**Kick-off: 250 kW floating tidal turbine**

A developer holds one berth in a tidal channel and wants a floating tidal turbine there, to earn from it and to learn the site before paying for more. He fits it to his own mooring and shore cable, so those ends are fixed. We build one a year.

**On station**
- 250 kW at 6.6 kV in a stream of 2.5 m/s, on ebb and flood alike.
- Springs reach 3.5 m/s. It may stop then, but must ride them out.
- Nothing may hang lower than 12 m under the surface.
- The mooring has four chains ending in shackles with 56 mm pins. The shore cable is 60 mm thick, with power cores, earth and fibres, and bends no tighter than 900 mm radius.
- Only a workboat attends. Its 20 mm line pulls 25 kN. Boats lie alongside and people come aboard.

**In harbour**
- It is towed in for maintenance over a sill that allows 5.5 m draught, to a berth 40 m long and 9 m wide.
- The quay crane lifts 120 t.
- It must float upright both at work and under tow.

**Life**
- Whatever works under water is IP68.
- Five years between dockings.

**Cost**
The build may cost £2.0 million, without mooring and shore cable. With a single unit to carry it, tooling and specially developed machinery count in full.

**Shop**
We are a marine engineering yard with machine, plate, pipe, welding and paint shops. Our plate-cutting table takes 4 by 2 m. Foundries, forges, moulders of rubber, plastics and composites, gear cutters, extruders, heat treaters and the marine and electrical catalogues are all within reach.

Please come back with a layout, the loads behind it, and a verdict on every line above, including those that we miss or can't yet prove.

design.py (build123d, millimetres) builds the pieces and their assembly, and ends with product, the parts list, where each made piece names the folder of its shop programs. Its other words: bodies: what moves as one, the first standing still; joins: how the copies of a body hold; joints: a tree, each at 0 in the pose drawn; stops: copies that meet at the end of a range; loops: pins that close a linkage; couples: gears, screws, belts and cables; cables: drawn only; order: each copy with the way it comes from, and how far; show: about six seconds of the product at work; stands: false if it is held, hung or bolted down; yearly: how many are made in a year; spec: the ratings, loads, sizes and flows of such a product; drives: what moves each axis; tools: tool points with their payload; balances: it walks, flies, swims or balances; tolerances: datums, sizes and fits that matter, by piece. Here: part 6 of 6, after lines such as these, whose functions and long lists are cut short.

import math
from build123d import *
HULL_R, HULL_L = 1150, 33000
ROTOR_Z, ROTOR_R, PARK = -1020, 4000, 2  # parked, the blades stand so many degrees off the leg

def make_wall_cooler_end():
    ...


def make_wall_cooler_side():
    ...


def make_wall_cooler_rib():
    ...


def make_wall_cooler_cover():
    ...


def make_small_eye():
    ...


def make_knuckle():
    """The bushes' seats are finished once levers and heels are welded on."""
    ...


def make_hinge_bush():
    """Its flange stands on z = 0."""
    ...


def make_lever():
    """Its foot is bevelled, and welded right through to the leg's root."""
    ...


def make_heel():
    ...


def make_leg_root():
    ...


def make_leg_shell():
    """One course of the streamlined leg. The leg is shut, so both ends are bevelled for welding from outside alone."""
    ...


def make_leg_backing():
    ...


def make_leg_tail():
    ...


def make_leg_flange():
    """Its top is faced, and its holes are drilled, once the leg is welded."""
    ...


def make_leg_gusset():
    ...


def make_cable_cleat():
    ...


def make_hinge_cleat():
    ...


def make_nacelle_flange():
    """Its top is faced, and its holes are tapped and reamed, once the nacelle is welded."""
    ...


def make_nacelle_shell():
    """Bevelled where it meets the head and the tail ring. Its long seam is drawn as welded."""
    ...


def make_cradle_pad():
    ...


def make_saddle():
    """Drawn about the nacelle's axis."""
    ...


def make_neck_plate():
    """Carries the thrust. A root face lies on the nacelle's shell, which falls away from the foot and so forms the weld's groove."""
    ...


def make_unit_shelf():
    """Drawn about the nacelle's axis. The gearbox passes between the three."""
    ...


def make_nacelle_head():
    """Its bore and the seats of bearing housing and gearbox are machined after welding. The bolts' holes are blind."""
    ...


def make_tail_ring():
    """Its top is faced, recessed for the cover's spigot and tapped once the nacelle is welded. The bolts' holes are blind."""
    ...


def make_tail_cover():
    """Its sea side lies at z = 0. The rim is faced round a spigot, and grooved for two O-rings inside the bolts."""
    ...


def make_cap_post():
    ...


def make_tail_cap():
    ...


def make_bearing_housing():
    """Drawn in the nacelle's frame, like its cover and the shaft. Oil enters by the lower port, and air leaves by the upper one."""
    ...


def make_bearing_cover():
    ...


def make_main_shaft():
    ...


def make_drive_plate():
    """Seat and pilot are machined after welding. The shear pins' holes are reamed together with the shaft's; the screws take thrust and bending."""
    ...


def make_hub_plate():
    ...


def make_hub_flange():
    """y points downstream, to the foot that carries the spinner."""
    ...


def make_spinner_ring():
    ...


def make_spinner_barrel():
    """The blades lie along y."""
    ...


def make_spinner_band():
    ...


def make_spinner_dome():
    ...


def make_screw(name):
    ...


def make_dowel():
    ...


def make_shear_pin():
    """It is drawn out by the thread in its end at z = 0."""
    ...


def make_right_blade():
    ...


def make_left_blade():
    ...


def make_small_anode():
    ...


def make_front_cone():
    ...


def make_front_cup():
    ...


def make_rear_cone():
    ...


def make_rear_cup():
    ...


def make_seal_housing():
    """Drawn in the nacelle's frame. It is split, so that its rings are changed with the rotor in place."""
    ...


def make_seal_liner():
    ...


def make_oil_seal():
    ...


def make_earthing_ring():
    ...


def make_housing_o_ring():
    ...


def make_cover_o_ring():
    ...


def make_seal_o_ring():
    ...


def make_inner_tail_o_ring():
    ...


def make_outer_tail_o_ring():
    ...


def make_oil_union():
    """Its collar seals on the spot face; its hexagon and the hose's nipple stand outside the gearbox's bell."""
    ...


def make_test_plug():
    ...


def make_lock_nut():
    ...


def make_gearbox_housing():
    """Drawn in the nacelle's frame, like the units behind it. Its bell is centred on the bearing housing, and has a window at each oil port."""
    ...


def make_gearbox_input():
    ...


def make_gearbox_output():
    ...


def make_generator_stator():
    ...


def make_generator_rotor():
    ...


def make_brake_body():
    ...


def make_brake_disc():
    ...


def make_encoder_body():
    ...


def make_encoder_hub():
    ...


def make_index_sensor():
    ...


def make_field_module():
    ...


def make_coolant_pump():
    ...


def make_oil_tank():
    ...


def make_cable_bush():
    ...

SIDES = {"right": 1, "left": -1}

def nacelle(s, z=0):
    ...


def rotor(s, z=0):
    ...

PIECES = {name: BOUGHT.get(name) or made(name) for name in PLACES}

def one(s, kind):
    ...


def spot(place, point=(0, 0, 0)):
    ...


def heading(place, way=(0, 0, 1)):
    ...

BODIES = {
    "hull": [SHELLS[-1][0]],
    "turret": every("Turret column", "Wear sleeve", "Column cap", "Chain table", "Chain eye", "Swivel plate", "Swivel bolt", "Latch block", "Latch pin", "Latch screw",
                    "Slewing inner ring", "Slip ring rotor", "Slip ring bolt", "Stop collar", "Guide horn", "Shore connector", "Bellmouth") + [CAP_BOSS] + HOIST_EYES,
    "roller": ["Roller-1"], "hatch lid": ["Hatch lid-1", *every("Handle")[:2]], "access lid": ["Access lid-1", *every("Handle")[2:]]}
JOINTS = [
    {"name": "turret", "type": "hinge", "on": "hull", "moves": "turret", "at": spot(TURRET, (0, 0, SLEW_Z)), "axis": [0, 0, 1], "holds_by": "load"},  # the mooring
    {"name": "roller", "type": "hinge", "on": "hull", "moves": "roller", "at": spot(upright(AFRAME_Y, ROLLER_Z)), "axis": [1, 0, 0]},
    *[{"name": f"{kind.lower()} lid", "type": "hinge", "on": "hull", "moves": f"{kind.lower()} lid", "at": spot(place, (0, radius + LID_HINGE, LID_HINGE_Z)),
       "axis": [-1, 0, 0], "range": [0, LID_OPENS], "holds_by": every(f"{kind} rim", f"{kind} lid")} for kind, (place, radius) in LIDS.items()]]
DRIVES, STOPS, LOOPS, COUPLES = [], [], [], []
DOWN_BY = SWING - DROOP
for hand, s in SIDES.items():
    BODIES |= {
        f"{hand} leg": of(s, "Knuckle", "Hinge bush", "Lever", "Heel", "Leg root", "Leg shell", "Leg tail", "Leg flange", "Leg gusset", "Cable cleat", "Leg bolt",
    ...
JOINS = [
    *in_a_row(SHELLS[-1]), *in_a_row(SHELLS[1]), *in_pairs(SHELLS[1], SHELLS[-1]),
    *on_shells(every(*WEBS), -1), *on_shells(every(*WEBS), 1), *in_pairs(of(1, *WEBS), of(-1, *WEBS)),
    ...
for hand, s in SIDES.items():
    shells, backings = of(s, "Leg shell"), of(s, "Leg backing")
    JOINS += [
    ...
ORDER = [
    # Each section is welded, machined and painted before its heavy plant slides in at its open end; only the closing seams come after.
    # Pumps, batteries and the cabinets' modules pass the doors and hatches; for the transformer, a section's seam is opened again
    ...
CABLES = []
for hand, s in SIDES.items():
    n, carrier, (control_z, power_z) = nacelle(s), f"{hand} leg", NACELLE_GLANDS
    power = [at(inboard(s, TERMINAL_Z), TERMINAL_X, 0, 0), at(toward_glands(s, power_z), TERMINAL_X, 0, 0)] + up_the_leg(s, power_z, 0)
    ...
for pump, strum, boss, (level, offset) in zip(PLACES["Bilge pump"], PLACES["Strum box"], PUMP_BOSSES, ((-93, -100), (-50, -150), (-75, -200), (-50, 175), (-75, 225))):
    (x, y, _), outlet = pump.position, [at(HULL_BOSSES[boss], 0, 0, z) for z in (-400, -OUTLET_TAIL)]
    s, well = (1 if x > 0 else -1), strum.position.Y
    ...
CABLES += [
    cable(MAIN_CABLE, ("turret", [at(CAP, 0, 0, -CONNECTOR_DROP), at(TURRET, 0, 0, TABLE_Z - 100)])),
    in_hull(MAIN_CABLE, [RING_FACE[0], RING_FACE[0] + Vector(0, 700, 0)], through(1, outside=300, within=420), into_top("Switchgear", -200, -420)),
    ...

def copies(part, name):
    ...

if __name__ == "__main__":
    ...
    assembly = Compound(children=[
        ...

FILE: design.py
        *copies(make_knuckle(), "Knuckle"),  # Knuckle
        *copies(make_hinge_bush(), "Hinge bush"),  # Hinge bush
        *copies(make_lever(), "Lever"),  # Lever
        *copies(make_heel(), "Heel"),  # Heel
        *copies(make_leg_root(), "Leg root"),  # Leg root
        *copies(make_leg_shell(), "Leg shell"),  # Leg shell
        *copies(make_leg_backing(), "Leg backing"),  # Leg backing
        *copies(make_leg_tail(), "Leg tail"),  # Leg tail
        *copies(make_leg_flange(), "Leg flange"),  # Leg flange
        *copies(make_leg_gusset(), "Leg gusset"),  # Leg gusset
        *copies(make_cable_cleat(), "Cable cleat"),  # Cable cleat
        *copies(make_hinge_cleat(), "Hinge cleat"),  # Hinge cleat
        *copies(make_cable_bush(), "Cable bush"),  # Cable bush
        *copies(make_screw("Leg bolt"), "Leg bolt"),  # Leg bolt
        *copies(make_nacelle_flange(), "Nacelle flange"),  # Nacelle flange
        *copies(make_nacelle_shell(), "Nacelle shell"),  # Nacelle shell
        *copies(make_saddle(), "Saddle"),  # Saddle
        *copies(make_neck_plate(), "Neck plate"),  # Neck plate
        *copies(make_small_eye(), "Small eye"),  # Small eye
        *copies(make_nacelle_head(), "Nacelle head"),  # Nacelle head
        *copies(make_cradle_pad(), "Cradle pad"),  # Cradle pad
        *copies(make_test_plug(), "Test plug"),  # Test plug
        *copies(make_tail_ring(), "Tail ring"),  # Tail ring
        *copies(make_inner_tail_o_ring(), "Inner tail O-ring"),  # Inner tail O-ring
        *copies(make_outer_tail_o_ring(), "Outer tail O-ring"),  # Outer tail O-ring
        *copies(make_tail_cover(), "Tail cover"),  # Tail cover
        *copies(make_screw("Tail bolt"), "Tail bolt"),  # Tail bolt
        *copies(make_cap_post(), "Cap post"),  # Cap post
        *copies(make_tail_cap(), "Tail cap"),  # Tail cap
        *copies(make_screw("Cap bolt"), "Cap bolt"),  # Cap bolt
        *copies(make_bearing_housing(), "Bearing housing"),  # Bearing housing
        *copies(make_oil_union(), "Oil union"),  # Oil union
        *copies(make_bearing_cover(), "Bearing cover"),  # Bearing cover
        *copies(make_seal_housing(), "Seal housing"),  # Seal housing
        *copies(make_seal_liner(), "Seal liner"),  # Seal liner
        *copies(make_oil_seal(), "Oil seal"),  # Oil seal
        *copies(make_earthing_ring(), "Earthing ring"),  # Earthing ring
        *copies(make_main_shaft(), "Main shaft"),  # Main shaft
        *copies(make_gearbox_housing(), "Gearbox housing"),  # Gearbox housing
        *copies(make_gearbox_input(), "Gearbox input"),  # Gearbox input
        *copies(make_gearbox_output(), "Gearbox output"),  # Gearbox output
        *copies(make_generator_stator(), "Generator stator"),  # Generator stator
        *copies(make_generator_rotor(), "Generator rotor"),  # Generator rotor
        *copies(make_brake_body(), "Brake body"),  # Brake body
        *copies(make_brake_disc(), "Brake disc"),  # Brake disc
        *copies(make_encoder_body(), "Encoder body"),  # Encoder body
        *copies(make_encoder_hub(), "Encoder hub"),  # Encoder hub
        *copies(make_front_cone(), "Front cone"),  # Front cone
        *copies(make_front_cup(), "Front cup"),  # Front cup
        *copies(make_rear_cone(), "Rear cone"),  # Rear cone
        *copies(make_rear_cup(), "Rear cup"),  # Rear cup
        *copies(make_housing_o_ring(), "Housing O-ring"),  # Housing O-ring
        *copies(make_cover_o_ring(), "Cover O-ring"),  # Cover O-ring
        *copies(make_seal_o_ring(), "Seal O-ring"),  # Seal O-ring
        *copies(make_lock_nut(), "Lock nut"),  # Lock nut
        *copies(make_screw("Housing screw"), "Housing screw"),  # Housing screw
        *copies(make_screw("Seal screw"), "Seal screw"),  # Seal screw
        *copies(make_screw("Bearing cover screw"), "Bearing cover screw"),  # Bearing cover screw
        *copies(make_screw("Gearbox bolt"), "Gearbox bolt"),  # Gearbox bolt
        *copies(make_screw("Generator bolt"), "Generator bolt"),  # Generator bolt
        *copies(make_screw("Brake screw"), "Brake screw"),  # Brake screw
        *copies(make_index_sensor(), "Index sensor"),  # Index sensor
        *copies(make_field_module(), "Field module"),  # Field module
        *copies(make_unit_shelf(), "Unit shelf"),  # Unit shelf
        *copies(make_coolant_pump(), "Coolant pump"),  # Coolant pump
        *copies(make_wall_cooler_end(), "Wall cooler end"),  # Wall cooler end
        *copies(make_wall_cooler_side(), "Wall cooler side"),  # Wall cooler side
        *copies(make_wall_cooler_rib(), "Wall cooler rib"),  # Wall cooler rib
        *copies(make_wall_cooler_cover(), "Wall cooler cover"),  # Wall cooler cover
        *copies(make_oil_tank(), "Oil tank"),  # Oil tank
        *copies(make_screw("Small screw"), "Small screw"),  # Small screw
        *copies(make_drive_plate(), "Drive plate"),  # Drive plate
        *copies(make_hub_plate(), "Hub plate"),  # Hub plate
        *copies(make_hub_flange(), "Hub flange"),  # Hub flange
        *copies(make_spinner_ring(), "Spinner ring"),  # Spinner ring
        *copies(make_spinner_barrel(), "Spinner barrel"),  # Spinner barrel
        *copies(make_spinner_dome(), "Spinner dome"),  # Spinner dome
        *copies(make_spinner_band(), "Spinner band"),  # Spinner band
        *copies(make_screw("Spinner bolt"), "Spinner bolt"),  # Spinner bolt
        *copies(make_screw("Hub screw"), "Hub screw"),  # Hub screw
        *copies(make_shear_pin(), "Shear pin"),  # Shear pin
        *copies(make_right_blade(), "Right blade"),  # Right blade
        *copies(make_left_blade(), "Left blade"),  # Left blade
        *copies(make_screw("Blade bolt"), "Blade bolt"),  # Blade bolt
        *copies(make_dowel(), "Dowel"),  # Dowel
        *copies(make_small_anode(), "Small anode"),  # Small anode
    ])

product = {
    "name": "Floating tidal turbine",
    "yearly": 1,
    "pieces": PIECES,
    "bodies": BODIES,
    "joins": JOINS,
    "joints": JOINTS,
    "stops": STOPS,
    "loops": LOOPS,
    "couples": COUPLES,
    "drives": DRIVES,
    "cables": CABLES,
    "order": ORDER,
    "tolerances": {"together": [["Main shaft", "Drive plate"]]},
    "balances": True,  # it floats with 1 m of freeboard at the bow and 0.6 to 0.7 at the stern, its fore tank filled, and rights itself with the legs up or down
    "stands": False,
    "show": [
        {"move": {"right leg": DOWN_BY, "left leg": DOWN_BY}, "seconds": 2},
        {"move": {"right rotor": 360, "left rotor": -360, "turret": 180}, "seconds": 2.2, "steady": True},
        {"move": {"right leg": 0, "left leg": 0}, "seconds": 2}],
    "tools": [{"on": one(s, "Drive plate"), "at": spot(rotor(s, ROTOR_Z)), "payload_kg": 0} for s in SIDES.values()],  # its load is the thrust
    "spec": {  # mass as built, with its trim ballast; thrust of a rotor in a stream of 2.5 m/s
        "size": [None, HULL_L, None], "grams": 100e6, "volts": 6600, "watts": 250000, "ip": 68,  # under water; the deck's fittings are IP67
        "loads": [{"on": one(s, "Drive plate"), "newtons": 130000, "way": heading(nacelle(s)), "at": spot(rotor(s, ROTOR_Z))} for s in SIDES.values()]}}
